**Background**

A research laboratory prepares blood and tissue samples for mass spectrometry. Technicians pipette, shake, filter and spin plates by hand, and results vary between people. The laboratory wants an enclosed benchtop pipetting robot with four channels, a carrier loader, a heated shaker and a centrifuge, to run a whole batch unattended.

**Goals**

- Process 96 sample tubes, up to 13 mm across, in one run, with room for at least 8 plates and 400 tips.
- Draw carriers in from the front and read their bar codes.
- Pipette with four independent channels that close to the 9 mm well pitch. Each displaces at least 1 ml of air per stroke, since larger tips will follow.
- Place every tip within 0.5 mm of a well's centre.
- Carry plates of up to 300 g between all stations.
- Shake a filled, heated deep-well plate at 1,000 rpm or more.
- Filter plates by vacuum from the laboratory's own pump, through 6 x 4 mm hose.
- Spin two 300 g plates at 1,800 g or more, measured at the plate's foot.

**Constraints**

- At most 1,600 mm wide, 1,150 mm deep with the door open, and 1,000 mm high. At most 220 kg.
- One 230 V socket, 1,000 W.
- Plates follow ANSI/SLAS 1 and 4. The disposable 300 µl tips are 60 mm long, with a 5.4 mm bore and a 0.2 mm deep groove inside.
- The door stays locked while the arm or the centrifuge moves.
- A burst rotor must stay inside. If both plates in the centrifuge break, 0.4 litres must not reach its motor.
- 60 machines a year. This is a premium product: reliability counts for more than price.
- The maker is a small instrument builder working mainly in plate and sheet metal. Moulds are affordable only for pieces that repeat in the hundreds, and one fitter assembles each machine.

The designer's answer:

**What sets the layout**

Three numbers shape the machine: 9 mm between tips, 0.5 mm at the well, and 1,800 g at the plate. The first squeezes the channels, the second decides how the arm is carried, and the third puts a heavy, fast rotor beside a precise gantry.

I start with the deck. A tube well of 15.5 mm takes a 13 mm tube, and walls of about 3 mm at the foot bring a carrier to 21.7 mm, so I set the tracks 22.5 mm apart. Six tracks make 135 mm, which takes a 127.76 mm plate. Four narrow carriers hold 24 tubes each. One wide carrier holds five tip racks and another five plates, and the shaker and vacuum modules add five more nests beside their own stations.

**Hanging the arm**

An arm cantilevered from a rear rail leaves the front open, but its foremost tip would stand about 550 mm from the rail. One milliradian of yaw at the rail moves the tip 0.55 mm sideways and spends the whole allowance. I hang the arm from two size 15 rails, 585 mm apart, under an 8 mm top plate. The rear rail has two carriages and the belt, the front rail one carriage. A tower reaches down behind the deck's rear kerb to an acetal shoe in a channel. The shoe has 0.7 mm of play each way, so it only limits swing and does nothing for accuracy.

The arm with its channels weighs about 15 kg by estimate. At 5 m/s² it needs 75 N. The 2.8 N m gear motor gives 2.8 / 0.0191 = 147 N at the 24-tooth pulley.

The arm's side plates are 6061, with the seats for the Y rails and rack milled in one set-up. The rails' seats are held within 0.03 mm of one plane. Reamed dowels then lock the plates to the front plate and the tower.

**Four channels at 9 mm**

If all four channels hung on one side, each drive would have to fit in 9 mm, and a 16 mm motor would not. I hang them alternately on the left and right plates. Neighbours on one side are then 18 mm apart, so a channel may be 17 mm thick. Only the parts on the tip line, at most 8.6 mm thick, have to pass at 9 mm.

- **Spread:** 0.22 N m on a 6.8 mm pinion radius gives 32 N. Moving a channel of about 0.9 kg at 5 m/s² takes 4.5 N.
- **Lift:** a 5 x 2 screw turned with 0.05 N m gives 157 N before friction, or about 55 N at 35% efficiency. The head weighs about 3 N. Travel is 230 mm, which brings the end of a 60 mm tip to 2.5 mm above the deck.
- **Plunger:** 4.7 mm across with 75 mm of stroke displaces 17.3 x 75 = 1,300 µl. Its M3 screw gets 0.02 x 19/39 = 0.0097 N m, which is 122 N before friction and about 24 N at 20%. I rate it at 20 N.

A tip could be jammed onto a cone, but every pick-up would then push on the lift and the deck. I squeeze an O-ring into the tip's groove instead. A small screw motor lifts a nut with 15 N, and a forked lever of 31 : 7 turns that into 66 N on a sleeve. The force closes inside the head. Driven the other way, the same nut pushes the tip off.

Plates need a gripper. A separate one would add mass and another axis, so two channels pick up a pair of paddles as if they were tips. They squeeze with 8 N. A 300 g plate weighs 2.9 N, so the pads need a friction coefficient of at least 0.18, and more when the arm accelerates.

**Drawing carriers in**

A pusher would need 563 mm of stroke under the deck. A toothed wheel needs none. Each carrier stands on one or two acetal runners with a rack cut underneath. The loader travels sideways on a belt, raises its wheel by 10 mm and drives the carrier past the scanner. An idler turns a second wheel further forward, which takes hold while the carrier is still clear of the scanner. The motor's rated 0.5 N m on a 17 mm radius gives 29.4 N. I expect about 10 N of friction from a 4 kg carrier, and 8 N more at first from the two magnets that hold a wide one home. The loader's belt motor holds 0.42 / 0.0064 = 66 N at standstill. I count on 30 N in motion, for a 1.5 kg carriage.

**Spinning two plates**

A centrifuge wholly outside the cabinet would put its axis 181 mm further right, with rails and belt to match. I let the drum cut into the cabinet's right side and cover the rest with a 267 mm extension.

At 4,200 rpm (440 rad/s) and 103 mm, the plate's foot sees 440² x 0.103 / 9.81 = 2,030 g. A bucket of about 0.35 kg with its plate pulls close to 12 kN, or 6 kN on each pin. That force acts about 5.4 mm from the rotor arm, so the 12 mm shank bends at 32 x 32,000 / (π x 12³) = 190 MPa. The pins are 42CrMo4, and rotor and buckets are milled from 7075. That sum leaves out the notch at the pin's shoulder, whose fatigue life must be worked out before release. The buckets hook over the pins and lift out.

The 400 W motor gives 0.9 N m at that speed and hangs from a plate on three rubber mounts, to keep its shake from the gantry. A 3 mm stainless drum surrounds the rotor. A welded floor inside it, with a collar 8.5 mm above the floor, holds 0.65 litres.

**Making sixty a year**

The base is bolted from 10 mm plate, and the posts and roof rails are sawn from extruded profile. A welded frame would have to be trued before it could carry rails. Covers, deck and wide carriers are laser-cut, and bent where they need it. Scanner holder, shaker housing, carrier handles and hatch frame are printed in PA12, which suits odd shapes in small numbers.

I pay for three moulds: the track guides (124 per machine, 7,440 a year), the plate nests (660) and the tube blocks (480). Each gets draft. Motors, rails, belts, scanner, supply, battery and servo drive are bought.

**Leads, hoses, assembly**

Two cables climb the left rear corner. One ends at the arm's drive motor, and the other reaches the arm through a chain of 38 mm radius. Flat bands in a trough above the heads serve each channel. The loader's three leads roll as one loop on the base plate. The vacuum hose leaves through a bulkhead in the rear wall, since pump and valve stand outside.

The fitter builds the centrifuge on its floor plate, lowers the base onto it, then adds loader, deck and modules. The top comes down as a unit with the arm already hung. Roof, panes and door follow. A hatch in the deck opens over the main board.

**Check against the brief**

- **Size:** met. About 1,420 x 1,035 x 907 mm over screw heads and the open door.
- **Mass:** to be tested. I estimate 180 kg; the first machine must be weighed.
- **Power:** to be tested. The 24 V side is fused at 15 A (360 W) and the centrifuge motor gives 400 W. That makes 760 W and leaves 240 W for losses and the rotor's run-up.
- **Capacity:** met, with 96 tubes, 10 plate nests beside the shaker, and 480 tips.
- **Loading and bar codes:** provided for; reading to be tested.
- **Pitch and stroke:** met, 9 mm and 1.3 ml displaced. With the 300 µl tips a stroke draws 300 µl.
- **0.5 mm at the well:** to be tested.
- **Carrying 300 g:** to be tested for pad grip.
- **Shaking:** laid out for 1,200 rpm; speed and heating to be tested.
- **Vacuum, plate and tip interfaces:** met in dimension, with a 4 mm nipple for the 6 x 4 mm hose, 0.6 mm of play in the nests for a 127.76 x 85.48 mm plate, and a 5.34 mm coupler for the tip's 5.4 mm bore; sealing to be tested.
- **Centrifuge:** 2,030 g by calculation, within the motor's 4,500 rpm limit; the run-up is to be tested.
- **Spill:** met in volume, 0.65 litres; the seal round the spinning hub is to be tested.
- **Burst rotor:** to be tested. The drum's eight slots lie above the buckets' swept height.
- **Door lock:** missed, though the door itself stays locked. A spring locks its switch and current opens it. A switch that holds only while its solenoid is fed would free the door when the mains fails, while the rotor runs down under its shut hatch. The price is a door that stays shut until the mains returns. The 144 mm gap under the door, which carriers need, still lets a hand in. A flap with the same kind of lock must close it while the arm or the centrifuge moves, so carriers can only be drawn in while both stand still. The frame must carry the flap, since it would overload the door's hinges. The waste bin leaves a hole for a hand when it is pulled out, and needs such a lock too. Still to be worked out are the flap's pivots, its way clear of the carriers, and where both locks and their strikers sit.
- **Cost:** not costed.

Two things could fall. A gripped plate would drop when the mains fails, and could spill blood, so a battery on the base plate feeds the 24 V side until the arm has set the plate in a free nest. The longest way takes about 6 s: 1.8 s up, 2 s across and 1.8 s down. At 360 W that is 0.6 Wh, and the battery holds 28. It charges behind the 15 A fuse, so it adds nothing to the power sum. The door is the other, should its gas spring lose its gas. Three hinges would hold 5.7 N m against an estimated 5.6, and slight wear would let it fall on a hand. Four hold 4 x 1.9 = 7.6 N m, and the door moves more stiffly.

The remaining weak spots stay open. The tip O-ring is squeezed by 36% and will wear, so a life test must set when it is changed. The hatch's felt is only lightly pressed, because the hatch slides on it, and must give way to a firmer seal if spray gets past. The buckets have no detent at level and rely on lead-ins; they need one if plates catch in trials. The deck hatch lies partly under the shaker module, and reaching the supply, the battery or the drum's screws is work for a service engineer. The laboratory must still be asked whether that suits it; if not, the access has to be redrawn.

The model below has neither the flap nor the bin's lock yet. Its release waits for both, for the fatigue sum on the bucket pins, for the weak spots, for the tests still open in the list above, and for one that cuts the mains in mid-run.

design.py (build123d, millimetres) builds the pieces and their assembly, and ends with product, the parts list, where each made piece names the folder of its shop programs. Part 1 of 7:

FILE: design.py
"""Enclosed pipetting robot with four channels, carrier loader, heated shaker and centrifuge.

Cabinet pieces are drawn from the cabinet's front left corner on the bench; the pieces of the arm, of a channel,
of a carrier, of the shaker and of the centrifuge from the origin of their own unit.
"""

import math
from dataclasses import dataclass, replace
from functools import cache

from build123d import *


X, Y, Z = Vector(1, 0, 0), Vector(0, 1, 0), Vector(0, 0, 1)
CUT = Mode.SUBTRACT
PITCH = {2: 0.4, 2.5: 0.45, 3: 0.5, 4: 0.7, 5: 0.8, 6: 1, 8: 1.25, 10: 1.5}  # ISO 261 coarse
CLEARANCE = {2: 2.4, 2.5: 2.9, 2.9: 3.4, 3: 3.4, 4: 4.5, 4.2: 4.8, 5: 5.5, 6: 6.6, 8: 9}  # ISO 273 medium
CAP, BUTTON, SUNK, TAPPING = "ISO4762", "ISO7380", "ISO10642", "TAPPING"
HEADS = {CAP: {2: (3.8, 2), 2.5: (4.5, 2.5), 3: (5.5, 3), 4: (7, 4), 5: (8.5, 5), 6: (10, 6), 8: (13, 8)},
         BUTTON: {3: (5.7, 1.65), 4: (7.6, 2.2), 5: (9.5, 2.75)}, TAPPING: {2.9: (5.5, 2.4)}}
SUNK_HEAD = 2.24  # a countersunk head is this many diameters across
PRESS, SEAT_PRESS, JOURNAL_PRESS = 0.02, 0.01, 0.005  # interference of dowels, and of a ball bearing's N7 seat and k5 journal
EDGE_BREAK = 0.3  # on the cut edges that a hand meets; machined, and not drawn
SLIP, FINE_BOND = 0.02, 0.03


@dataclass(frozen=True)
class Screws:
    """Like screws that point one way: their heads bear at the points, and their thread begins after the grip."""
    name: str
    standard: str
    d: float
    length: float
    way: Vector
    grip: float
    points: list
    places: tuple = (Location(),)  # where the unit that holds them stands, once for each copy of it

    def seats(self, placed=True):
        own = [Plane(Vector(p), z_dir=self.way).location for p in self.points]
        return [place * seat for place in self.places for seat in own] if placed else own

    def own(self):
        return replace(self, places=(Location(),))

    def count(self):
        return len(self.points) * len(self.places)

    def names(self, unit=None):
        """Sets of the same screw are numbered on from one another."""
        alike = [s for s in globals().values() if isinstance(s, Screws) and s.name == self.name]
        before = sum(s.count() for s in alike[:alike.index(self)])
        every = copies(self.name, before + self.count())[before:]
        return every if unit is None else every[unit * len(self.points):][:len(self.points)]

    def sold_as(self):
        return f"{self.standard} {'' if self.standard == TAPPING else 'M'}{self.d:g}x{self.length:g}"


@dataclass(frozen=True)
class Guide:
    """A size of miniature profile rail, with its long carriage."""
    size: int
    rail_height: float
    height: float
    gap: float
    width: float
    length: float
    hole_pitch: tuple
    screw: float
    thread_depth: float
    sink: tuple
    rail_pitch: float

    def holes(self):
        return [(a * self.hole_pitch[0] / 2, b * self.hole_pitch[1] / 2) for a in (-1, 1) for b in (-1, 1)]


@dataclass(frozen=True)
class Motor:
    """A bought motor: its face lies on z = 0, and its shaft points to +z."""
    sold_as: str
    grams: float
    d: float
    length: float
    pilot: tuple
    shaft: tuple
    screw: float = 0  # tapped holes in the face, or in the back if it stands on that
    holes: tuple = ()
    square: bool = False
    stands: bool = False
    flange: float = 0  # the length of a flange with plain holes
    flat: float = 0  # the depth of the shaft's flat or keyway, on +x

    def tapped_span(self):
        deep = 2 * self.screw
        return (-self.length, deep - self.length) if self.stands else (0, -deep)


@dataclass(frozen=True)
class SetScrew:
    """It stands on +x in a hub whose axis is z, and bears on the flat of the motor's shaft, or on a key of that height."""
    motor: Motor
    d: float
    length: float
    z: float
    key: float = 0

    def top(self):
        return Vector(self.motor.shaft[0] / 2 - self.motor.flat + self.key + self.length, 0, self.z)

    def sold_as(self):
        return f"ISO4026 M{self.d:g}x{self.length:g}"


def copies(name, count):
    return [f"{name}-{k + 1}" for k in range(count)]


def middle(span):
    return (span[0] + span[1]) / 2


def about(centre, size):
    return centre - size / 2, centre + size / 2


def spaced(first, last, count):
    return [first + (last - first) * k / (count - 1) for k in range(count)]


def frame(at, x_dir, z_dir):
    return Plane(Vector(at), x_dir=x_dir, z_dir=z_dir).location


def pointing(at, way):
    return Plane(Vector(at), z_dir=way).location


GUIDE_7 = Guide(7, 4.8, 8, 1.5, 17, 30.8, (13, 12), 2, 2.5, (4.2, 2.3), 15)  # MGN7H
GUIDE_15 = Guide(15, 10, 16, 4, 32, 58.8, (25, 25), 3, 5, (6, 4.5), 40)  # MGN15H

# Cabinet
WIDTH, CABINET, DEPTH, HEIGHT = 1391, 1124, 788, 905
EAVE, DECK, SKIRT = 866, 170, 44  # tops of the posts, the deck's face, bottoms of the posts
TURNED_ROUND = Pos(CABINET, DEPTH) * Rot(0, 0, 180)
WALL, DECK_T, TOP_T, PANE = 10, 4, 8, 5
BASE_Z = (47, 57)
WALL_Z = (BASE_Z[1], DECK - DECK_T)
FRONT_BEAM_Y, BEARER_Y, REAR_WALL_Y = (50, 60), (182, 192), (738, 748)
REAR_WALL_TOP = 250
NOTCH_X, NOTCH_Y = 936, (352, 712)  # the room of the centrifuge
DECK_FRONT = 176
DECK_WALL_X = (0, 463, NOTCH_X - WALL)
END_WALL_X = (0, CABINET - WALL)
FEET = [(160, 150), (160, 700), (880, 700)]  # the front right corner stands on the centrifuge's floor plate
FOOT_NUT = (10, 16, 8.4)
DECK_HATCH_X, DECK_HATCH_Y = (488, 672), (464, 618)  # over the master board
LEDGE, LEDGE_T, DECK_GASKET_T, DECK_GASKET_SQUEEZE = (14, 12), 6, 1, 0.2  # the ledge's width under the deck and under the hatch
LEDGE_TOP = WALL_Z[1] - DECK_GASKET_T + DECK_GASKET_SQUEEZE
LEDGES = (Pos(middle(DECK_HATCH_X), DECK_HATCH_Y[0]), Pos(middle(DECK_HATCH_X), DECK_HATCH_Y[1]) * Rot(0, 0, 180))
POST_FACE, POST_WIDTH, POST_DEPTH, REBATE = 62, 88, 50, 9
POST_PORTS = [(8.8, 42), (70, 42)]
REAR_POST_WIDTH, REAR_POST_Y, REAR_POST_PORT = 30, (748, 783), (8.8, 775)
REAR_LEDGE_Z, REAR_LEDGE_T, REAR_SCREW_Z = (REAR_WALL_TOP - 25, REAR_WALL_TOP), 4, 236  # closes the gap between wall and pane
APRON_Y = (20, 50)
PANE_Y = (2, 2 + PANE)
HEADER_Z, SEAL_BOTTOM = (748, 865), 357
SWITCH_AT, BUMPER_Z, DOOR_SWITCH_Z, STRIP_X = (41.5, 209), 350, 338, 75
DOOR_LOCK_X, DOOR_LOCK_Y, DOOR_LOCK_Z, DOOR_LOCK_MOUTH = (63, POST_WIDTH - 5), (REBATE + 6, 35), (300, 370), 10  # inside the left post
ROOF_RADIUS, ROOF_RAIL, ROOF_T, ROOF_SEAT = 38, 52, 2, 40
ROOF_SCREW_U, RAIL_SCREW_U = 46, 30  # how far inside the outer face the roof's and the roof rails' screws stand
TOP_Z = (EAVE, EAVE + TOP_T)
TOP_INSET, EXTENSION_GAP = 3, 3
EXTENSION_X = (CABINET + EXTENSION_GAP, WIDTH - ROOF_RADIUS)
ROOF_SEAM = 1168
TOP_BEAM_Y, TOP_BEAM_X, TOP_BEAM_SECTION = (150, 665), (60, CABINET - 60), (30, 25)
SPLICE_Y, SPLICE_X, SPLICE_WIDTH = (75, 731), (1064, 1168), 25
SILL_Z, SILL_HEIGHT, SILL_FLANGE = (225, SKIRT), 40, (30, 6)
SILL_TOP, LOW_SILL_TOP = [z + SILL_HEIGHT for z in SILL_Z]
CORNER_POSTS = [(EXTENSION_X[1], ROOF_RADIUS), (EXTENSION_X[1], DEPTH - ROOF_RADIUS)]
CORNER_PORT = 5.5
SIDE_X = WIDTH - PANE_Y[0]
HOUSING_X, HOUSING_Y, HOUSING_Z, HOUSING_BEND = -26, (4, DEPTH - 4), (176, 878), 6
KERB_TOP, KERB_LEG, KERB_T, LEFT_KERB_X, REAR_KERB_Y = 262, 18, 1.5, 18, 690
CABLE_COVER_Y, CABLE_COVER_HOLES, KERB_HOLES = 595, [(675, 303), (690, 432)], [(31, 214), (22, 252)]
POST_CABLE_HOLE, LIGHT_CABLE_HOLE, HOSE_HOLE, WALL_CABLE_HOLE = (38.5, 125), (30, 560), (840, 205), (680, 110)
SMALL_GROMMET, LARGE_GROMMET, BULKHEAD_THREAD = 12, 20, 12
GUSSET_X, GUSSET_Y = (1324, 1347), (10, 20)

# Tracks and tray
TRACK, FIRST_GUIDE, GUIDES_IN_ROW = 22.5, 211, 31
GUIDE_X = [FIRST_GUIDE + k * TRACK for k in range(GUIDES_IN_ROW)]
GUIDE_ROWS = (-190, 53, 225, 430)  # on the tray, the loader cover and twice on the deck
GUIDE_SIZE, GUIDE_HOLE, GUIDE_PEG_PITCH = (4.6, 40, 6), 3, 20
GUIDE_PEG, STAKE_HEAD = GUIDE_HOLE - 0.1, (4.4, 1)  # heat-staked under the sheet
TRAY_X, TRAY_Y, TRAY_LIP, TRAY_T = (90, CABINET - 90), (-220, 19), 20, 2
TRAY_BRACKET_X, TRAY_BRACKET_EDGE = 193, [(-160, DECK - 12), (6, 64)]
LOADER_SLOT_X, LOADER_SLOT_Y = (127, 1052), 74
CARRIER_FRONT, CARRIER_LENGTH, RUNNER_TAIL, RUNNER_HEIGHT = 150, 497, 10, 14
RUNNER_LENGTH = CARRIER_LENGTH + RUNNER_TAIL
COMB_Y, COMB_T, COMB_DEPTH = CARRIER_FRONT + RUNNER_LENGTH, 5, 12
COMB_X = (GUIDE_X[0] - TRACK, GUIDE_X[-1] + GUIDE_SIZE[0] / 2)
KEEPER_Z, LIP_T, LIP_REACH = (DECK + COMB_T, DECK + RUNNER_HEIGHT + 1), 2, 8  # the lip holds a runner's tail down, and refuses a carrier that comes handle first
HOME_MAGNET, HOME_MAGNET_Z, HOME_MAGNET_GAP = (6, 3), 9.5, 0.5  # holds a runner on the keeper with 4 N
PICKUP_MAGNET, RUNNER_MAGNET, PICKUP_X, PICKUP_Y, RUNNER_MAGNET_Y = (4, 4), (4, 10), 5.9, 68, 481  # a 3 N detent where a carrier waits for the loader
PICKUPS = [(x + PICKUP_X, PICKUP_Y) for x in GUIDE_X[:-1]]

# Door, drawn shut
HINGE_Y, HINGE_Z, DOOR_ANGLE, DOOR_BOTTOM = -3, 588, 120, 314
DOOR_OPEN = Pos(0, HINGE_Y, HINGE_Z) * Rot(-DOOR_ANGLE, 0, 0) * Pos(0, -HINGE_Y, -HINGE_Z)
HINGE_X, HINGE_WIDTH, HINGE_HOLES, HINGE_LEAF = spaced(208, CABINET - 208, 4), 54, (35, 16), 4
PANE_X = (POST_FACE + 1, CABINET - POST_FACE - 1)
DOOR_RAIL_Y, HINGE_RAIL_Z, DOOR_RAIL_Z = (PANE_Y[1], 23), (592, 622), (553, 583)
HANDLE_Y, HANDLE_HEIGHT, HANDLE_LIP = -18, 34, 4
LIGHT_X, LIGHT_Z = (185, 965), (328, 340)
STRUT_X, STRUT_TOP, STRUT_FOOT, STRUT_EYE = 1026, (37, 568), (26, 311), 6
STRUT_UPPER = (DOOR_OPEN * Pos(STRUT_X, *STRUT_TOP)).position
STRUT_LOWER = Vector(STRUT_X, *STRUT_FOOT)
STRUT_AT = frame(STRUT_UPPER, X, STRUT_LOWER - STRUT_UPPER)
STRUT_LENGTH, STRUT_TUBE, STRUT_STROKE = (STRUT_LOWER - STRUT_UPPER).length, 165, 60
WASHER_4, STRUT_WASHER = (9, 4.3, 0.8), (15, 5.3, 1.2)
STRUT_SEAT = pointing((CABINET - POST_WIDTH, *STRUT_FOOT), -X)
STRUT_BLOCK_X, STRUT_BLOCK_Y = (1006, STRUT_X - STRUT_EYE / 2 - 0.5), 45

# Corner angles and pane blocks
ANGLE_LEG, ANGLE_T, ANGLE_LENGTH, ANGLE_HOLE = 20, 3, 24, 13
SILL_WEB = PANE_Y[0] + WALL
ANGLES = tuple(Pos(x, y, z) * Rot(0, 0, turn) for x, y, z, turn in [
    (POST_WIDTH, DOOR_RAIL_Y[1], middle(HINGE_RAIL_Z), 0), (CABINET - POST_WIDTH, DOOR_RAIL_Y[1], middle(HINGE_RAIL_Z), 90),
    (CABINET, SILL_WEB, SILL_Z[0] + 18, 0), (EXTENSION_X[1], SILL_WEB, SILL_Z[0] + 18, 90),
    (CABINET, DEPTH - SILL_WEB, SILL_Z[1] + 18, -90), (EXTENSION_X[1], DEPTH - SILL_WEB, SILL_Z[1] + 18, 180),
    (WIDTH - SILL_WEB, ROOF_RADIUS, SILL_Z[1] + 18, 90), (WIDTH - SILL_WEB, DEPTH - ROOF_RADIUS, SILL_Z[1] + 18, 180)])
BLOCK_SIZE, BLOCK_HOLES, CLIP_Z = (24, 22, 20), (14, 15), (691, 282)
PANE_BLOCKS = tuple(frame(at, out, out.cross(inward)) for at, out, inward in [
    ((1242, PANE_Y[1], EAVE), -Z, Y), ((1194, PANE_Y[1], SILL_TOP), Z, Y),
    *[((EXTENSION_X[1], PANE_Y[1], z), -X, Y) for z in (682, 379)],
    ((1194, DEPTH - PANE_Y[1], EAVE), -Z, -Y), ((1194, DEPTH - PANE_Y[1], LOW_SILL_TOP), Z, -Y),
    *[((EXTENSION_X[1], DEPTH - PANE_Y[1], z), -X, -Y) for z in CLIP_Z],
    *[((SIDE_X - PANE, y, z), out, -X) for y, out in ((ROOF_RADIUS, Y), (DEPTH - ROOF_RADIUS, -Y)) for z in CLIP_Z],
    *[((x, DEPTH - PANE, EAVE), -Z, -Y) for x in about(CABINET / 2, 374)]])
HEADER_BLOCK = frame((CABINET / 2, REBATE, EAVE), -Z, X)


def both(*xs):
    """These places, and the same from the cabinet's right face."""
    return [*xs, *[CABINET - x for x in xs]]


# Screws of the cabinet
WALL_SCREWS = Screws("Frame screw", CAP, 5, 20, Z, WALL, [(WALL / 2, y, BASE_Z[0]) for y in (230, 465, 700)], tuple(Pos(x, 0) for x in DECK_WALL_X))
END_WALL_SCREWS = Screws("Frame screw", CAP, 5, 20, Z, WALL, [(WALL / 2, y, BASE_Z[0]) for y in (80, 162)], tuple(Pos(x, 0) for x in END_WALL_X))
BEAM_SCREWS = Screws("Frame screw", CAP, 5, 20, Z, WALL, [(x, middle(y), BASE_Z[0]) for y in (FRONT_BEAM_Y, BEARER_Y, REAR_WALL_Y) for x in both(110, 440)])
POST_SCREWS = Screws("Post screw", CAP, 5, 16, -Y, WALL, [(x, FRONT_BEAM_Y[1], z) for x in both(24, 52) for z in (72, 152)])
APRON_SCREWS = Screws("Post screw", CAP, 5, 16, -Y, WALL, [(x, FRONT_BEAM_Y[1], z) for x in both(150, 420) for z in (112, 152)])
REAR_POST_SCREWS = Screws("Post screw", CAP, 5, 16, Y, WALL, [(x, REAR_WALL_Y[0], z) for x in both(18) for z in (75, 145)])
DECK_WALL_TOP_SCREWS = Screws("Deck screw", SUNK, 4, 12, -Z, DECK_T, [(WALL / 2, y, DECK) for y in (270, 465, 655)], WALL_SCREWS.places)
BEARER_TOP_SCREWS = Screws("Deck screw", SUNK, 4, 12, -Z, DECK_T, [(x, middle(BEARER_Y), DECK) for x in both(80, 380)])
LEDGE_SCREWS = Screws("Deck hatch screw", SUNK, 4, 10, -Z, DECK - LEDGE_TOP, [(x, -LEDGE[0] / 2, DECK) for x in spaced(-88, 88, 3)], LEDGES)
DECK_HATCH_SCREWS = Screws("Deck hatch screw", SUNK, 4, 10, -Z, DECK - LEDGE_TOP, [(x, 7, DECK) for x in about(0, 140)], LEDGES)
COVER_SCREWS = Screws("Deck screw", SUNK, 4, 12, -Z, DECK_T, [(x, middle(FRONT_BEAM_Y), DECK) for x in both(103, 188)])
COVER_END_SCREWS = Screws("Deck screw", SUNK, 4, 12, -Z, DECK_T, [(WALL / 2, 121, DECK)], END_WALL_SCREWS.places)
KERB_SCREWS = Screws("Cover screw", BUTTON, 4, 6, -Z, KERB_T, [(LEFT_KERB_X + 12, y, DECK + KERB_T) for y in (220, 425, 630)] + [(x, REAR_KERB_Y - 12, DECK + KERB_T) for x in spaced(60, 900, 4)])
COMB_SCREWS = Screws("Comb screw", BUTTON, 4, 20, -Z, KEEPER_Z[1] + LIP_T - DECK, [(x, COMB_Y + COMB_DEPTH / 2, KEEPER_Z[1] + LIP_T) for x in spaced(222, 852, 4)])
BRACKET_SCREWS = Screws("Bracket screw", CAP, 4, 8, Y, TRAY_T, [(x, APRON_Y[0] - TRAY_T, z) for x in both(TRAY_BRACKET_X + 15) for z in (78, 140)])
TOP_SCREWS = Screws("Top plate screw", SUNK, 5, 20, -Z, TOP_T, [(x, y, TOP_Z[1]) for u, y in (*POST_PORTS, REAR_POST_PORT) for x in both(u)])
CORNER_SCREWS = Screws("Top plate screw", SUNK, 5, 20, -Z, TOP_T, [(x + CORNER_PORT, y + way * CORNER_PORT, TOP_Z[1]) for (x, y), way in zip(CORNER_POSTS, (-1, 1))])
SPLICE_SCREWS = Screws("Splice screw", SUNK, 5, 16, -Z, TOP_T, [(x, 0, TOP_Z[1]) for x in (1076, 1106, 1139, 1158)], tuple(Pos(0, y) for y in SPLICE_Y))
TOP_BEAM_SCREWS = Screws("Frame screw", CAP, 5, 20, Z, TOP_T, [(x, 0, EAVE) for x in both(90, 280, 470)], tuple(Pos(0, y) for y in TOP_BEAM_Y))
LONG_RAIL_SCREWS = Screws("Roof rail screw", CAP, 4, 16, Z, TOP_T, [(x, RAIL_SCREW_U, EAVE) for x in both(130, 430)], (Location(), TURNED_ROUND))
SIDE_RAIL_SCREWS = Screws("Roof rail screw", CAP, 4, 16, Z, TOP_T, [(RAIL_SCREW_U, y, EAVE) for y in (260, DEPTH - 260)], (Location(), TURNED_ROUND))
ROOF_LONG_SCREWS = Screws("Roof screw", BUTTON, 3, 8, -Z, ROOF_T, [(x, ROOF_SCREW_U, HEIGHT) for x in both(100, 400)], (Location(), TURNED_ROUND))
FILLER_X, SHORT_RAIL_X = (EXTENSION_X[0], ROOF_SEAM - 0.5), (ROOF_SEAM, WIDTH - ROOF_RAIL)
FILLERS, SHORT_RAILS = [(Location(), Pos(sum(span), DEPTH) * Rot(0, 0, 180)) for span in (FILLER_X, SHORT_RAIL_X)]
FILLER_SCREWS = Screws("Roof rail screw", CAP, 4, 16, Z, TOP_T, [(x, RAIL_SCREW_U, EAVE) for x in about(middle(FILLER_X), 20)], FILLERS)
SHORT_RAIL_SCREWS = Screws("Roof rail screw", CAP, 4, 16, Z, TOP_T, [(x, RAIL_SCREW_U, EAVE) for x in about(middle(SHORT_RAIL_X), 70)], SHORT_RAILS)
END_RAIL_SCREWS = Screws("Roof rail screw", CAP, 4, 16, Z, TOP_T, [(WIDTH - RAIL_SCREW_U, y, EAVE) for y in (160, DEPTH - 160)])
EXTENSION_ROOF_SCREWS = Screws("Roof screw", BUTTON, 3, 8, -Z, ROOF_T, [(x, ROOF_SCREW_U, HEIGHT) for x in about(middle(SHORT_RAIL_X), 110)], SHORT_RAILS)
CAPS = (Pos(*CORNER_POSTS[0]), Pos(*CORNER_POSTS[1]) * Rot(0, 0, 90))
CAP_SCREWS = Screws("Corner cap screw", TAPPING, 2.9, 16, Z, TOP_T, [(-7, 7, EAVE), (20, 7, EAVE)], CAPS)
GUSSET_SCREWS = Screws("Gusset screw", SUNK, 4, 16, -Z, TOP_T, [(x, middle(GUSSET_Y), TOP_Z[1]) for x in (1331, 1341)])
ANGLE_SCREWS_A = Screws("Bracket screw", CAP, 4, 8, -Y, ANGLE_T, [(ANGLE_HOLE, ANGLE_T, 0)], ANGLES)
ANGLE_SCREWS_B = Screws("Bracket screw", CAP, 4, 8, -X, ANGLE_T, [(ANGLE_T, ANGLE_HOLE, 0)], ANGLES)
BLOCK_SCREWS = Screws("Block screw", CAP, 4, 30, -X, BLOCK_SIZE[0], [(BLOCK_SIZE[0], BLOCK_HOLES[1], 0)], (*PANE_BLOCKS, HEADER_BLOCK))
PANE_SCREWS = Screws("Pane screw", BUTTON, 4, 10, Y, PANE, [(BLOCK_HOLES[0], -PANE, 0)], PANE_BLOCKS)
HEADER_SCREWS = Screws("Upper pane screw", BUTTON, 4, 14, Y, REBATE, [(x, 0, EAVE - BLOCK_HOLES[0]) for x in (*both(STRIP_X), CABINET / 2)])
UPPER_PANE_SCREWS = Screws("Upper pane screw", BUTTON, 4, 14, Y, REBATE - PANE_Y[0], [(x, PANE_Y[0], z) for x in both(STRIP_X) for z in (HINGE_Z + HINGE_HOLES[1], 712)])
POST_FACE_SCREWS = Screws("Blanking screw", BUTTON, 4, 6, Y, 0, [(x, REBATE, z) for x in both(STRIP_X) for z in (156, 90)])
REAR_PANE_SCREWS = Screws("Pane screw", BUTTON, 4, 10, -Y, PANE, [(x, DEPTH, z) for x in both(19) for z in (300, 560, 820)] + [(x, DEPTH, REAR_SCREW_Z) for x in (*both(250), CABINET / 2)])
HOUSING_SCREWS = Screws("Housing screw", BUTTON, 4, 30, X, -HOUSING_X, [(HOUSING_X, y, z) for y in (24, 762) for z in (280, 780)])
CABLE_COVER_SCREWS = Screws("Cover screw", BUTTON, 4, 6, Y, KERB_T, [(19, REAR_POST_Y[0] - KERB_T, z) for z in (366, 478, 760)])
DOOR_LOCK_SCREWS = Screws("Door switch screw", SUNK, 3, 12, -X, POST_WIDTH - DOOR_LOCK_X[1], [(POST_WIDTH, middle(DOOR_LOCK_Y), z) for z in about(middle(DOOR_LOCK_Z), 50)])
HINGE_PLACES = tuple(Pos(x, HINGE_Y, HINGE_Z) for x in HINGE_X)
LEAF_FRONT = PANE_Y[0] - HINGE_LEAF - HINGE_Y
FIXED_LEAF_SCREWS = Screws("Hinge screw", BUTTON, 4, 16, Y, HINGE_LEAF + PANE, [(x, LEAF_FRONT, HINGE_HOLES[1]) for x in about(0, HINGE_HOLES[0])], HINGE_PLACES)
DOOR_LEAF_SCREWS = Screws("Door hinge screw", BUTTON, 4, 30, Y, DOOR_RAIL_Y[1] - PANE_Y[0] + HINGE_LEAF, [(x + u, HINGE_Y + LEAF_FRONT, HINGE_Z - HINGE_HOLES[1]) for x in HINGE_X for u in about(0, HINGE_HOLES[0])], (DOOR_OPEN,))
HANDLE_SCREWS = Screws("Handle screw", BUTTON, 3, 10, -Y, PANE, [(x, PANE_Y[1], DOOR_BOTTOM + 11) for x in spaced(95, CABINET - 95, 5)], (DOOR_OPEN,))
STRUT_BLOCK_SCREWS = Screws("Block screw", CAP, 4, 30, -Y, STRUT_BLOCK_Y - DOOR_RAIL_Y[1], [(1013, STRUT_BLOCK_Y, z) for z in about(STRUT_TOP[1], 18)], (DOOR_OPEN,))

# Arm: u is x from the line of the tips
ARM_X, ARM_TRAVEL = 498, (170, 1150)
ARM = Pos(ARM_X, 0)
SIDE_U, ARM_Y, ARM_Z = (81, 89), (98, 722), (507, 842)
SEAT_U, SEAT_SPARE = 82, 1  # the rails and the rack lie in milled seats, against the lower shoulder
DOWEL, ARM_DOWEL_Z = (4, 20), (590, 740)  # the side plates' rails are clocked parallel, then the joints are reamed and pinned
FRONT_PLATE_Y, TOWER_Y, TOWER_Z, YOKE_T = (90, ARM_Y[0]), (ARM_Y[1], 732), (252, 790), 8
YOKE_Z = (ARM_Z[1], ARM_Z[1] + YOKE_T)
TOWER_LEFT, TOWER_KNEE = -71, (19, 414)
END_BLOCK_Y = (80, FRONT_PLATE_Y[0])
X_RAIL_Y, X_RAIL_X, X_CARRIAGES = (115, 700), ((132, 1182), (88, 1236)), ((0,), (-50, 50))
X_RAILS = [frame((xs[0], y, EAVE), X, -Z) for xs, y in zip(X_RAIL_X, X_RAIL_Y)]
X_RAIL_HOLES = [tuple(x - xs[0] for x in range(xs[0] + 10, xs[1], 2 * GUIDE_15.rail_pitch) if min(abs(x - ARM_X - u) for u in us) > 34 and abs(x - CABINET) > 8) for xs, us in zip(X_RAIL_X, X_CARRIAGES)]
X_PULLEYS, X_BELT_Y, X_BELT_Z, X_PULLEY_TEETH, X_BELT_PITCH = (45, 1205), (721, 736), 828, 24, 5
X_PULLEY_R, X_BELT_T = 18.5, 1.7  # the belt's back; its teeth, 2.1 high, are left out
X_TOOTH_GAP, X_CLAMPED_TEETH = (3.1, 2.2), 9  # HTD 5M
X_MOTOR_Y, X_BRACKET_T, IDLER_POST_Y = 706, 4, (739.5, 751.5)
IDLER_FOOT_X, IDLER_FOOT_T, IDLER_STEM, TAKE_UP = (1175, 1256), 10, 20, 3  # the idler's post slides so far each way, drawn by a jack screw that bears on a dowel
JACK_AT = Vector(1241, middle(IDLER_POST_Y), EAVE - IDLER_FOOT_T / 2)
CLAMP_Z = (X_BELT_Z - X_PULLEY_R - 8, X_BELT_Z - X_PULLEY_R)
NEMA_17_HOLES = tuple((x, y) for x in about(0, 31) for y in about(0, 31))
X_MOTOR = Motor("servo gear motor 42 mm, 24 V 100 W, planetary 10:1, 2.8 N m, 300 rpm, with encoder and CAN drive", 950, 42, 125, (22, 2), (10, 31), 3, NEMA_17_HOLES, square=True, flat=1.8)
X_KEY, X_KEY_START = (3, 22), 7  # DIN 6885 A
STOP_SIZE, STOP_HOLES, STOP_HOLE_Z = (20, 40, 15), 26, 10
BUFFER, BUFFER_STUD, BUFFER_GAP = (10, 15), (5, 8), 0.6
STOP_REACH = GUIDE_15.length / 2 + BUFFER_GAP + BUFFER[1]  # from a carriage's middle, at the end of its travel, to the stop block
SWITCH_LENGTH, SWITCH_TIP, SWITCH_GAP = 22, 4, 1  # a home switch looks at its carriage's flank, so that nothing can run into it
SWITCH_BLOCK_LEFT = 4  # of the carriage's middle at home, where the switch faces the steel body between the plastic end caps
SWITCH_ASIDE = GUIDE_15.width / 2 + SWITCH_GAP + SWITCH_TIP
X_STOPS = tuple(frame((x + u + side * STOP_REACH, X_RAIL_Y[1], EAVE), -X * side, -Z) for x, u, side in zip(ARM_TRAVEL, X_CARRIAGES[1], (-1, 1)))  # on the rail that the belt drives
X_SWITCH_BLOCK = frame((ARM_TRAVEL[0] - SWITCH_BLOCK_LEFT, X_RAIL_Y[0] - SWITCH_ASIDE, EAVE), Y, -Z)
CHANNEL_Y, CHANNEL_Z, SHOE_U = (716, REAR_WALL_Y[0]), (222, 245), (-70, -30)  # the tower's guide
CHAIN_Y, CHAIN_RADIUS, CHAIN_RUN, CHAIN_END, CHAIN_END_U = 61, 38, 500, (24, 16, 12.5), 46  # the arm's cable chain, and the length of its two runs
TROUGH_X, TROUGH_Y, TROUGH_Z, TROUGH_LIP = (160, 745), (35, 50, 71), YOKE_Z[0] - 2 * CHAIN_RADIUS - CHAIN_END[2], 10.5
CHAIN_ENDS = (Pos(middle(ARM_TRAVEL) + CHAIN_END_U, CHAIN_Y, TROUGH_Z), ARM * frame((CHAIN_END_U, CHAIN_Y, YOKE_Z[0]), X, -Z))
ARM_BOARD_SIZE, ARM_BOARD_AT, ARM_BOARD_HOLES = (41, 150), (64, 645), [(20.5, 5), (20.5, 75), (20.5, 145)]
ARM_INLET, ARM_SOCKETS, BOARD_T, ARM_BOARD_GAP = (33, 128), [(4, y) for y in spaced(81, 136.5, 4)], 1.6, 5
ARM_BOARD = ARM * frame((ARM_BOARD_AT[0], FRONT_PLATE_Y[0] - ARM_BOARD_GAP, ARM_BOARD_AT[1]), X, -Y)

WELL, CHANNEL_COUNT, PARKED_Y, FIRST_Y, Y_TRAVEL = 9, 4, 622, 146, 485
COUPLER_Z, Z_TRAVEL, PLUNGER_TRAVEL = 455, 230, 75
LOCK_TRAVEL = (-7, 1)  # the nut rises until its motor feels 15 N, 66 N on the sleeve, which takes up the tolerances of the O-ring and the sleeves
LOCK_RELEASE = 3  # lowered so far, the nut has freed the O-ring and meets the ejector's arm; it then pushes the tip off with 16 N, and its encoder shows that it has
SIDES = [(-1, 1)[k % 2] for k in range(CHANNEL_COUNT)]
CHANNELS = tuple(Pos(ARM_X, PARKED_Y + k * WELL, COUPLER_Z) * Rot(0, 0, 90 - 90 * side) for k, side in enumerate(SIDES))
RACK_H, Y_RAIL_PITCH, Y_RAIL_Y = 195, 230, (101, 705)
TURNED_OVER = Pos(0, 0, RACK_H) * Rot(180, 0, 0) * Pos(0, 0, -RACK_H)
SLIDES = tuple(place * TURNED_OVER if k in (0, 3) else place for k, place in enumerate(CHANNELS))
Y_RAIL_HOLES = tuple(9.5 + GUIDE_7.rail_pitch * k for k in (0, 6, 12, 18, 24, 30, 35, 39))
Y_RAILS = tuple(ARM * frame((side * SEAT_U, Y_RAIL_Y[0], COUPLER_Z + h), Y, -X * side) for side in (-1, 1) for h in about(RACK_H, Y_RAIL_PITCH))
SLIDE_U = (SEAT_U - GUIDE_7.height - 4, SEAT_U - GUIDE_7.height)
Y_BUFFER_AT = (middle(SLIDE_U), TOWER_Y[0], COUPLER_Z + RACK_H)  # stops the last channel's slide before its pinion reaches the rack's end
THICK, WING, WING_MIDDLE = 17, -45, -27
Y_MODULE, Y_TEETH, PINION_U, RACK_WIDTH = 0.8, 17, 69, 6
Y_PITCH_R = Y_MODULE * Y_TEETH / 2
RACK_Y, RACK_FIRST_GAP, RACK_HOLES, RACK_THREAD = (106, 700), 108, spaced(130, 676, 5), 4.5
RACKS = tuple(ARM * Pos(0, 0, COUPLER_Z + RACK_H) * Rot(0, turn, 0) for turn in (180, 0))
MOUNT_H = (202, 207)
FACE_HOLES = ((-5, 0), (5, 0))
Y_MOTOR = Motor("gear motor 16 mm, 24 V 15 W, planetary 19:1, 0.22 N m, 480 rpm, with index encoder", 62, 16, 54, (6, 1), (3, 19), 2, FACE_HOLES, flat=0.3)
Y_HUB, Y_SET_SCREW = (9, 4), SetScrew(Y_MOTOR, 2.5, 3, 5)
SPINE_U, FRAME_H, FRAME_ARM = (SLIDE_U[0] - 8, SLIDE_U[0]), (43, 342), 6
Z_SCREW_U, Z_LEAD, Z_RAIL_H, Z_CARRIAGE_H, Z_BUFFER = 48, 2, (62, 333), 314, (11, 7, 3)
Z_RAIL_HOLES = tuple(8 + GUIDE_7.rail_pitch * k for k in (0, 4, 8, 11, 14))
Z_MOTOR = Motor("lead screw gear motor 16 mm, 24 V 30 W, 4.4:1, 0.05 N m, 3750 rpm, with index encoder and thrust bearings, screw 5 x 2", 115, 16, 60, (7, 1), (5, 292.5), 2, ((-11, 0), (11, 0)), flange=28)
Z_SLIDE_U, Z_SLIDE_H, Z_NUT = (42.2, SPINE_U[0] - GUIDE_7.height), (282, 331), (8, 14)
BODY_T, BODY_NOSE, BODY_BACK, BODY_H = 8.6, -4.5, 42, (90, 262)
HEAD_PIN, HEAD_PIN_U, HEAD_PIN_H = (3, 8), 38, (260, 298)  # two dowels set the head's angle: 0.1 at the tip
POCKET_U, POCKET_H, POCKET_FLOOR = (-3.4, 5.6), (123, 221), -3.3
GEAR_MODULE, MOTOR_GEAR_TEETH, SCREW_GEAR_TEETH, GEAR_H = 0.4, 39, 19, (262.5, 266.5)
SCREW_GEAR_BOSS = (4.2, GEAR_H[0] - BODY_H[1])
PLUNGER_MOTOR_U, MOTOR_PLATE_H = GEAR_MODULE * (MOTOR_GEAR_TEETH + SCREW_GEAR_TEETH) / 2, (269.5, 272.5)
PLUNGER_MOTOR = Motor("gear motor 16 mm, 24 V 6 W, planetary 4.4:1, 0.02 N m, 1800 rpm, with index encoder", 48, 16, 50, (6, 1), (3, 10), 2, FACE_HOLES)
SMALL_BEARING = (3, 4.3, 7, 3)  # 683: bore, inner ring, outside, width
PLUNGER_BEARING_H = (255.5, 259)  # the upper one is bonded in under a weight of 5 N, which takes the play out of both
PLUNGER_TUBE, PLUNGER_H, PLUNGER_NUT_H, PLUNGER_SCREW_H = (4.7, 3.3), (28, 129), (125, 135), (126, 254)
PRELOAD_NUT_H, PRELOAD_SPRING = (139.5, 143.5), (5, 0.5)  # 6 N between the two nuts takes the play out of the thread
CYLINDER_TUBE, CYLINDER_H, SEAL_SEAT, PORT_H, PLUNGER_GUIDE = (6, 5), (18, 119), (5.8, 2), 115, 4.9
PLUG_H, COUPLER_TOP, COUPLER_BORE = (17, 23), 22, 1.2
SQUEEZE_TUBE, SQUEEZE_H, SQUEEZE_COLLAR_H, SQUEEZE_TRAVEL = (7, 6.2), (12.5, 78.5), (75, 87.5), (-0.25, 1.6)
EJECTOR_TUBE, EJECTOR_H, EJECTOR_ARM_T, EJECTOR_TRAVEL = (8.5, 7.3), (8.5, 72), 4, (-5, 2)
EJECTOR_SPRING = (4, 0.4)  # outside, wire; 2.5 N
BOND = 0.05  # play of the bonded seats
SHOULDER_H, GROOVE_ABOVE, GROOVE_DEPTH, TIP_BORE, TIP_LENGTH = 2.6, 2.1, 0.2, 5.4, 60
SHANK, O_RING_CORD, O_RING_SWOLLEN, TIP_RIM = 3, 1.1, 5.9, 7.5  # relaxed, the ring is 0.2 smaller than the tip's bore
O_RING_H = (4.45, 5.15)  # squeezed by a third, just above the middle of the groove, so that it draws the tip onto its shoulder
LEVER_H, LEVER_DEPTH, PIVOT_U, NUT_PIN_U, LEVER_PIN = 82.5, 4.4, 7, 38, (2, 10)
FORK_GAP, FORK_BRIDGE_U, FORK_NOSE, NOSE_FILLET, FORK_PLAY = 6.2, (12, 18), 6, 3.2, 0.2  # the lever is a fork, whose two noses press on the tip line, so that locking doesn't bend the cylinder
COLLAR_NECK, COLLAR_SLOT_H, LOCK_NUT_H, LOCK_NUT_THREAD = 4, about(LEVER_H, FORK_NOSE + 0.05), (EJECTOR_H[1] + LOCK_RELEASE, 94), 9
LOCK_U, LOCK_SHELF_H, ROD_U, BAY_U, BAY_TOP = 34, (99, 104), 22, 18.5, 154
NIPPLE_TUBE, NIPPLE_SEAT, NIPPLE_U, NIPPLE_BEND, NIPPLE_TOP = (2, 1), 5, 23, 3.5, 128  # it turns up, short of the lock motor
LOCK_MOTOR = Motor("lead screw gear motor 15 mm, 24 V 2 W, 0.008 N m, 1200 rpm, with index encoder, screw M3", 22, 15, 24, (5, 1), (3, 25), 2, FACE_HOLES)
DRIVE_BOARD_SIZE, DRIVE_BOARD_T, DRIVE_BOARD_HOLES, DRIVE_BOARD_GAP = (32, 94), 1, [(16, 4), (16, 90)], 1
DRIVE_SOCKETS, SENSOR_AT = {"B": (28, 15), "in": (28, 36.5), "out": (28, 57.5), "A": (28, 79)}, (15, 26)
HEAD_BOARD = frame((41, BODY_T / 2 + DRIVE_BOARD_GAP, 156), -X, Y)
SENSOR_CAP, SENSOR_ROOM, SENSOR_BARB, SENSOR_BARB_Z = (5, 5.6), (3.8, 3.1), (2.2, 1, 5), 4
SENSOR = HEAD_BOARD * Pos(*SENSOR_AT, DRIVE_BOARD_T)
SLIDE_BOARD = frame((SLIDE_U[0] - DRIVE_BOARD_GAP, -11, 90), -Y, -X)
DRIVE_BOARDS = (*[place * HEAD_BOARD for place in CHANNELS], *[place * SLIDE_BOARD for place in SLIDES])
# Each channel's flat band rolls in a trough above the heads, between the lift motors: the front channels' loops toward the front, the rear ones' toward the rear
FLAT_BAND, BAND_LANE, BAND_RADIUS, BAND_RUN, BAND_FIXED_Y = (8, 1), 15, 15, 260, (385, 419)
BAND_TROUGH_U, BAND_TROUGH_Y, BAND_TROUGH_LIP, BAND_FLOOR = 27, (134, 690), 12, TOWER_Z[1] + KERB_T
BAND_BAR, BAND_BAR_HOLES, BAND_SQUEEZE, DRIVER_BAR_Y = (17, 5, 3), 12.4, 0.2, 5.5
DRIVER_U, DRIVER_H, DRIVER_T = (5.5, 34), (FRAME_H[1] - FRAME_ARM - 1, BAND_FLOOR + 2 * BAND_RADIUS - COUPLER_Z), 2
WINGS = [Plane(place).z_dir.Z for place in SLIDES]  # 1 where the slide's wing lies on the channel's -y side
MOVING_BARS = tuple(place * Pos(BAND_LANE, -wing * DRIVER_BAR_Y, DRIVER_H[1]) for place, wing in zip(CHANNELS, WINGS))
FIXED_BARS = tuple(ARM * Pos(side * BAND_LANE, BAND_FIXED_Y[k // 2], BAND_FLOOR) for k, side in enumerate(SIDES))


def rail_screws(name, guide, length, along, places):
    grip = guide.rail_height - guide.sink[1]
    return Screws(name, CAP, guide.screw, length, -Z, grip, [(x, 0, grip) for x in along], places)


def carriage_screws(name, guide, length, grip, places):
    return Screws(name, CAP, guide.screw, length, -Z, grip, [(x, y, guide.height + grip) for x, y in guide.holes()], places)


def seen_from(origin, s):
    """The same screws, in the coordinates of a unit that stands at origin."""
    return replace(s, places=tuple(origin.inverse() * place for place in s.places))


X_CARRIAGE_PLACES = tuple(frame((ARM_X + u, y, EAVE), X, -Z) for us, y in zip(X_CARRIAGES, X_RAIL_Y) for u in us)
Y_CARRIAGE_PLACES = [frame((SEAT_U, WING_MIDDLE, h), Y, -X) for h in about(RACK_H, Y_RAIL_PITCH)]
Z_RAIL, Z_CARRIAGE = frame((SPINE_U[0], 0, Z_RAIL_H[0]), Z, -X), frame((SPINE_U[0], 0, Z_CARRIAGE_H), Z, -X)
FRONT_RAIL_SCREWS = rail_screws("Rail screw", GUIDE_15, 12, X_RAIL_HOLES[0], (X_RAILS[0],))
REAR_RAIL_SCREWS = rail_screws("Rail screw", GUIDE_15, 12, X_RAIL_HOLES[1], (X_RAILS[1],))
X_CARRIAGE_SCREWS = carriage_screws("Rail screw", GUIDE_15, 12, YOKE_T, X_CARRIAGE_PLACES)
X_BRACKET_SCREWS = Screws("X bracket screw", CAP, 5, 10, Z, X_BRACKET_T, [(x, 730, EAVE - X_BRACKET_T) for x in about(X_PULLEYS[0], 36)])
X_MOTOR_AT = frame((X_PULLEYS[0], X_MOTOR_Y, X_BELT_Z), X, Y)
X_PULLEY_AT, X_SET_SCREW = frame((X_PULLEYS[0], middle(X_BELT_Y), X_BELT_Z), X, Y), SetScrew(X_MOTOR, 3, 8, -11.3, X_KEY[0])
X_MOTOR_SCREWS = Screws("X motor screw", CAP, 3, 8, -Z, X_BRACKET_T, [(x, y, X_BRACKET_T) for x, y in X_MOTOR.holes], (X_MOTOR_AT,))
IDLER_POST_SCREWS = Screws("Post screw", CAP, 5, 16, Z, IDLER_FOOT_T, [(x, JACK_AT.Y, EAVE - IDLER_FOOT_T) for x in about(X_PULLEYS[1], 42)])
JACK_SCREW = Screws("Jack screw", CAP, 4, 20, -X, 7, [tuple(JACK_AT + X * (DOWEL[0] / 2 + 20))])
X_STOP_SCREWS = Screws("Stop screw", SUNK, 4, 20, -Z, STOP_SIZE[2], [(x, 0, STOP_SIZE[2]) for x in about(-STOP_SIZE[0] / 2, 10)], (*X_STOPS, X_SWITCH_BLOCK))
TROUGH_SCREWS = Screws("Panel screw", BUTTON, 4, 8, Z, KERB_T, [(x, TROUGH_Y[0] + 7, EAVE - KERB_T) for x in spaced(190, 715, 3)])
CHAIN_END_SCREWS = Screws("Chain screw", SUNK, 3, 6, -Z, 2.5, [(x, 0, 2.5) for x in about(CHAIN_END[0] / 2, 12)], CHAIN_ENDS)
CHANNEL_SCREWS = Screws("Tower screw", CAP, 4, 20, -Y, WALL + REAR_LEDGE_T, [(x, REAR_WALL_Y[1] + REAR_LEDGE_T, REAR_SCREW_Z) for x in spaced(130, 1070, 5)])
SIDE_MIDDLES = (-middle(SIDE_U), middle(SIDE_U))
ARM_DOWELS, ARM_DOWEL_Y = [(u, z) for u in SIDE_MIDDLES for z in ARM_DOWEL_Z], (FRONT_PLATE_Y[0], TOWER_Y[1] - DOWEL[1])
SEAT_Z = [(COUPLER_Z + h - wide / 2, COUPLER_Z + h + wide / 2 + SEAT_SPARE) for h, wide in (*[(h, GUIDE_7.size) for h in about(RACK_H, Y_RAIL_PITCH)], (RACK_H, RACK_WIDTH))]
FRONT_PLATE_SCREWS = Screws("Arm screw", SUNK, 4, 20, Y, 8, [(u, FRONT_PLATE_Y[0], z) for u in SIDE_MIDDLES for z in (555, 625, 815)], (ARM,))
TOWER_SCREWS = Screws("Tower screw", CAP, 4, 20, -Y, 10, [(u, TOWER_Y[1], z) for u in SIDE_MIDDLES for z in (520, 640, 778)] + [(SIDE_MIDDLES[1], TOWER_Y[1], 264)], (ARM,))
YOKE_SCREWS = Screws("Arm screw", SUNK, 4, 20, -Z, YOKE_T, [(u, y, YOKE_Z[1]) for u in SIDE_MIDDLES for y in (106, 123, 690, 703)], (ARM,))
CLAMP_BLOCK_SCREWS = Screws("Arm screw", SUNK, 4, 20, -Z, YOKE_T, [(u, X_RAIL_Y[1], YOKE_Z[1]) for u in about(0, 24)], (ARM,))
CLAMP_SCREWS = Screws("Belt clamp screw", CAP, 4, 16, Z, 8, [(u, y, CLAMP_Z[0]) for u in about(0, 30) for y in (X_BELT_Y[0] - 5, X_BELT_Y[1] + 5)], (ARM,))
END_BLOCK_SCREWS = Screws("End block screw", SUNK, 6, 16, Y, 10, [(-48, END_BLOCK_Y[0], 530), (-28, END_BLOCK_Y[0], 509)], (ARM,))

GUARD_SCREW = Screws("Drip guard screw", SUNK, 8, 18, Y, 10, [(-2, END_BLOCK_Y[0], 479)], (ARM,))
BLANKING_SCREWS = Screws("Blanking screw", BUTTON, 4, 6, Y, 0, [(-37, FRONT_PLATE_Y[0], z) for z in (634, 658)], (ARM,))
SKIRT_SCREWS = Screws("Panel screw", BUTTON, 4, 8, X, 2, [(-SIDE_U[1] - 2, y, 514) for y in (150, 275, 400)], (ARM,))
CHAIN_BRACKET_SCREWS = Screws("Panel screw", BUTTON, 4, 8, Y, 2, [(20, FRONT_PLATE_Y[0] - 2, z) for z in (620, 690)], (ARM,))
TOWER_COVER_SCREWS = Screws("Panel screw", BUTTON, 4, 8, Y, 2, [(u, TOWER_Y[0] - 2, 280) for u in (-50, 40)], (ARM,))
BAND_NOSE_SCREW = Screws("Panel screw", BUTTON, 4, 8, -Y, KERB_T, [(0, ARM_Y[0] + KERB_T, TOWER_Z[1] + 15)], (ARM,))
BAND_TAIL_SCREW = Screws("Panel screw", BUTTON, 4, 8, -Z, KERB_T, [(0, middle(TOWER_Y), BAND_FLOOR)], (ARM,))
SHOE_SCREWS = Screws("Tower shoe screw", SUNK, 4, 30, Z, 22, [(u, 726, TOWER_Z[0] - 22) for u in about(middle(SHOE_U), 22)], (ARM,))
ARM_BOARD_SCREWS = Screws("Arm board screw", BUTTON, 3, 12, -Z, BOARD_T + ARM_BOARD_GAP, [(x, y, BOARD_T) for x, y in ARM_BOARD_HOLES], (ARM_BOARD,))
Y_RAIL_SCREWS = rail_screws("Y rail screw", GUIDE_7, 8, Y_RAIL_HOLES, Y_RAILS)
RACK_SCREWS = Screws("Rack screw", SUNK, 3, 10, -X, SIDE_U[1] - SEAT_U, [(SIDE_U[1], y, 0) for y in RACK_HOLES], RACKS)
Y_CARRIAGE_SCREWS = Screws("Channel screw", CAP, 2, 6, X, 4, [(SLIDE_U[0], WING_MIDDLE + a, h + b) for h in about(RACK_H, Y_RAIL_PITCH) for a, b in GUIDE_7.holes()], SLIDES)
FRAME_SCREWS = Screws("Channel frame screw", CAP, 3, 10, -X, 4, [(SLIDE_U[1], 0, h) for size in (110, 200) for h in about(RACK_H, size)], SLIDES)
MOUNT_SCREWS = Screws("Y mount screw", CAP, 2.5, 10, -X, 4, [(SLIDE_U[1], y, middle(MOUNT_H)) for y in about(WING_MIDDLE, 27)], SLIDES)
Y_MOTOR_AT = frame((PINION_U, WING_MIDDLE, MOUNT_H[1]), Y, -Z)
Y_MOTOR_SCREWS = Screws("Channel motor screw", CAP, 2, 8, Z, 5, [(PINION_U, WING_MIDDLE + y, MOUNT_H[0]) for y, _ in FACE_HOLES], SLIDES)
Z_RAIL_SCREWS = Screws("Channel screw", CAP, 2, 6, X, 2.5, [(SPINE_U[0] - 2.5, 0, Z_RAIL_H[0] + h) for h in Z_RAIL_HOLES], CHANNELS)
Z_CARRIAGE_SCREWS = Screws("Z carriage screw", CAP, 2, 14, X, Z_SLIDE_U[1] - Z_SLIDE_U[0], [(Z_SLIDE_U[0], b, Z_CARRIAGE_H + a) for a, b in GUIDE_7.holes()], CHANNELS)
Z_MOTOR_AT = frame((Z_SCREW_U, 0, FRAME_H[1]), X, -Z)
Z_MOTOR_SCREWS = Screws("Channel screw", CAP, 2, 6, -Z, 2, [(Z_SCREW_U + u, 0, FRAME_H[1] + 2) for u, _ in Z_MOTOR.holes], CHANNELS)
HEAD_SCREWS = Screws("Head screw", SUNK, 3, 10, -Y, (THICK - BODY_T) / 2, [(HEAD_PIN_U, THICK / 2, h) for h in about(middle(HEAD_PIN_H), 18)], CHANNELS)
MOTOR_PLATE_SCREWS = Screws("Channel motor screw", CAP, 2, 8, -Z, 3, [(u, 0, MOTOR_PLATE_H[1]) for u in (24.5, 29.5)], CHANNELS)
PLUNGER_MOTOR_AT = frame((PLUNGER_MOTOR_U, 0, MOTOR_PLATE_H[1]), X, -Z)
PLUNGER_MOTOR_SCREWS = Screws("Channel screw", CAP, 2, 6, Z, 3, [(PLUNGER_MOTOR_U + u, 0, MOTOR_PLATE_H[0]) for u, _ in FACE_HOLES], CHANNELS)
LOCK_MOTOR_AT = frame((LOCK_U, 0, LOCK_SHELF_H[1]), X, -Z)
LOCK_MOTOR_SCREWS = Screws("Channel motor screw", CAP, 2, 8, Z, 5, [(LOCK_U + u, 0, LOCK_SHELF_H[0]) for u, _ in FACE_HOLES], CHANNELS)
DRIVE_BOARD_SCREWS = Screws("Channel screw", CAP, 2, 6, -Z, DRIVE_BOARD_T + DRIVE_BOARD_GAP, [(x, y, DRIVE_BOARD_T) for x, y in DRIVE_BOARD_HOLES], DRIVE_BOARDS)
DRIVER_SCREWS = Screws("Channel screw", CAP, 2, 6, X, DRIVER_T, [(DRIVER_U[1] - DRIVER_T, y, FRAME_H[1] - FRAME_ARM / 2) for y in about(0, 11)], CHANNELS)
MOVING_BAR_SCREWS = Screws("Channel screw", CAP, 2, 6, -Z, BAND_BAR[2], [(u, 0, BAND_BAR[2]) for u in about(0, BAND_BAR_HOLES)], MOVING_BARS)
FIXED_BAR_SCREWS = replace(MOVING_BAR_SCREWS, places=FIXED_BARS)


def pinion_place(k):
    """Channel k's pinion, turned into mesh with its rack; its hub points away from the motor."""
    at = (SLIDES[k] * Pos(PINION_U, WING_MIDDLE, RACK_H)).position
    return Pos(at) * Rot(0, 0, 90 - 90 * SIDES[k] - SIDES[k] * math.degrees((at.Y - RACK_FIRST_GAP) / Y_PITCH_R)) * Rot(90 + 90 * Plane(SLIDES[k]).z_dir.Z, 0, 0)

# Loader, at the right end of its travel
LOADER_X, LOADER_TRAVEL, LOADER_LIFT = 985, 30 * TRACK, 10
LOADER_RAIL_X, LOADER_RAIL_Y, LOADER_RAIL_HOLES = (270, 1025), 81, tuple(29 + GUIDE_15.rail_pitch * k for k in (0, 4, 8, 12, 16, 18))
LOADER_RAIL, LOADER_CARRIAGE = [Pos(x, LOADER_RAIL_Y, BASE_Z[1]) for x in (LOADER_RAIL_X[0], LOADER_X)]
LOADER_HOME = LOADER_X - LOADER_TRAVEL
LOADER_STOPS = tuple(frame((x + side * STOP_REACH, LOADER_RAIL_Y, BASE_Z[1]), -X * side, Z) for x, side in ((LOADER_HOME, -1), (LOADER_X, 1)))
LOADER_SWITCH_BLOCK = frame((LOADER_HOME - SWITCH_BLOCK_LEFT, LOADER_RAIL_Y + SWITCH_ASIDE, BASE_Z[1]), -Y, Z)
STOP_BLOCKS = (*X_STOPS, *LOADER_STOPS, X_SWITCH_BLOCK, LOADER_SWITCH_BLOCK)
BUFFERS = [*[place * pointing((0, y, STOP_HOLE_Z), X) for place in STOP_BLOCKS[:4] for y in about(0, STOP_HOLES)], ARM * pointing(Y_BUFFER_AT, -Y)]
HOME_SWITCHES = [place * pointing((0, -STOP_HOLES / 2, STOP_HOLE_Z), X) for place in STOP_BLOCKS[4:]]
SLED_X, SLED_Y, SLED_T = (876, 1046), (64, 172), 6
SLED_Z = (BASE_Z[1] + GUIDE_15.height, BASE_Z[1] + GUIDE_15.height + SLED_T)
LOADER_PULLEYS, LOADER_BELT_Y, LOADER_PULLEY_R, LOADER_BELT_T, LOADER_PULLEY_TEETH = (60, 1080), (73.5, 79.5), 6.1, 0.6, 20
LOADER_BELT_PITCH, LOADER_TOOTH_GAP, LOADER_CLAMPED_TEETH, BELT_CAP_LAND = 2, (1.2, 0.8), 11, LOADER_BELT_T - 0.1  # GT2; the belt is drawn as its back, without the teeth
LOADER_BELT_Z, BELT_CAP_X, BELT_CAP_Y, BELT_CAP_T = SLED_Z[1] + LOADER_PULLEY_R + LOADER_BELT_T, about(LOADER_X - 50, 24), (65, 87), 4
BRACKET_T, BRACKET_BACK, BRACKET_TOE = 3, 91, 66
DRIP_TRAY_X, DRIP_TRAY_LIP, DRIP_TRAY_Z, DRIP_TRAY_TOP = (114, 1064), 91.5, (98, 108), 122  # it roofs the rail and the belt, and is wiped out through the slot
LOADER_MOTOR = Motor("stepper motor 42 mm, 1.7 A, 0.42 N m, shaft 5 x 20", 280, 42, 40, (22, 2), (5, 20), 3, NEMA_17_HOLES, square=True, flat=0.5)
LOADER_MOTOR_AT = frame((LOADER_PULLEYS[0], BRACKET_BACK, LOADER_BELT_Z), X, -Y)
LOADER_PULLEY_AT, LOADER_SET_SCREW = frame((LOADER_PULLEYS[0], middle(LOADER_BELT_Y), LOADER_BELT_Z), X, -Y), SetScrew(LOADER_MOTOR, 3, 3, -7.3)
FEED_MODULE, FEED_TEETH, FEED_WIDTH, FEED_Y = 2, 17, 6, CARRIER_FRONT + 4
RACK_LINE = DECK + FEED_MODULE
FEED_AT = Vector(GUIDE_X[-1] - TRACK / 2, FEED_Y, RACK_LINE - FEED_MODULE * FEED_TEETH / 2 - LOADER_LIFT)
# An idler drives a second wheel, which takes a carrier while it still stands clear of the scanner; at this slant both wheels keep the runner's pitch
FEED_SLANT, FEED_PIN = 21.5, (6, 10)
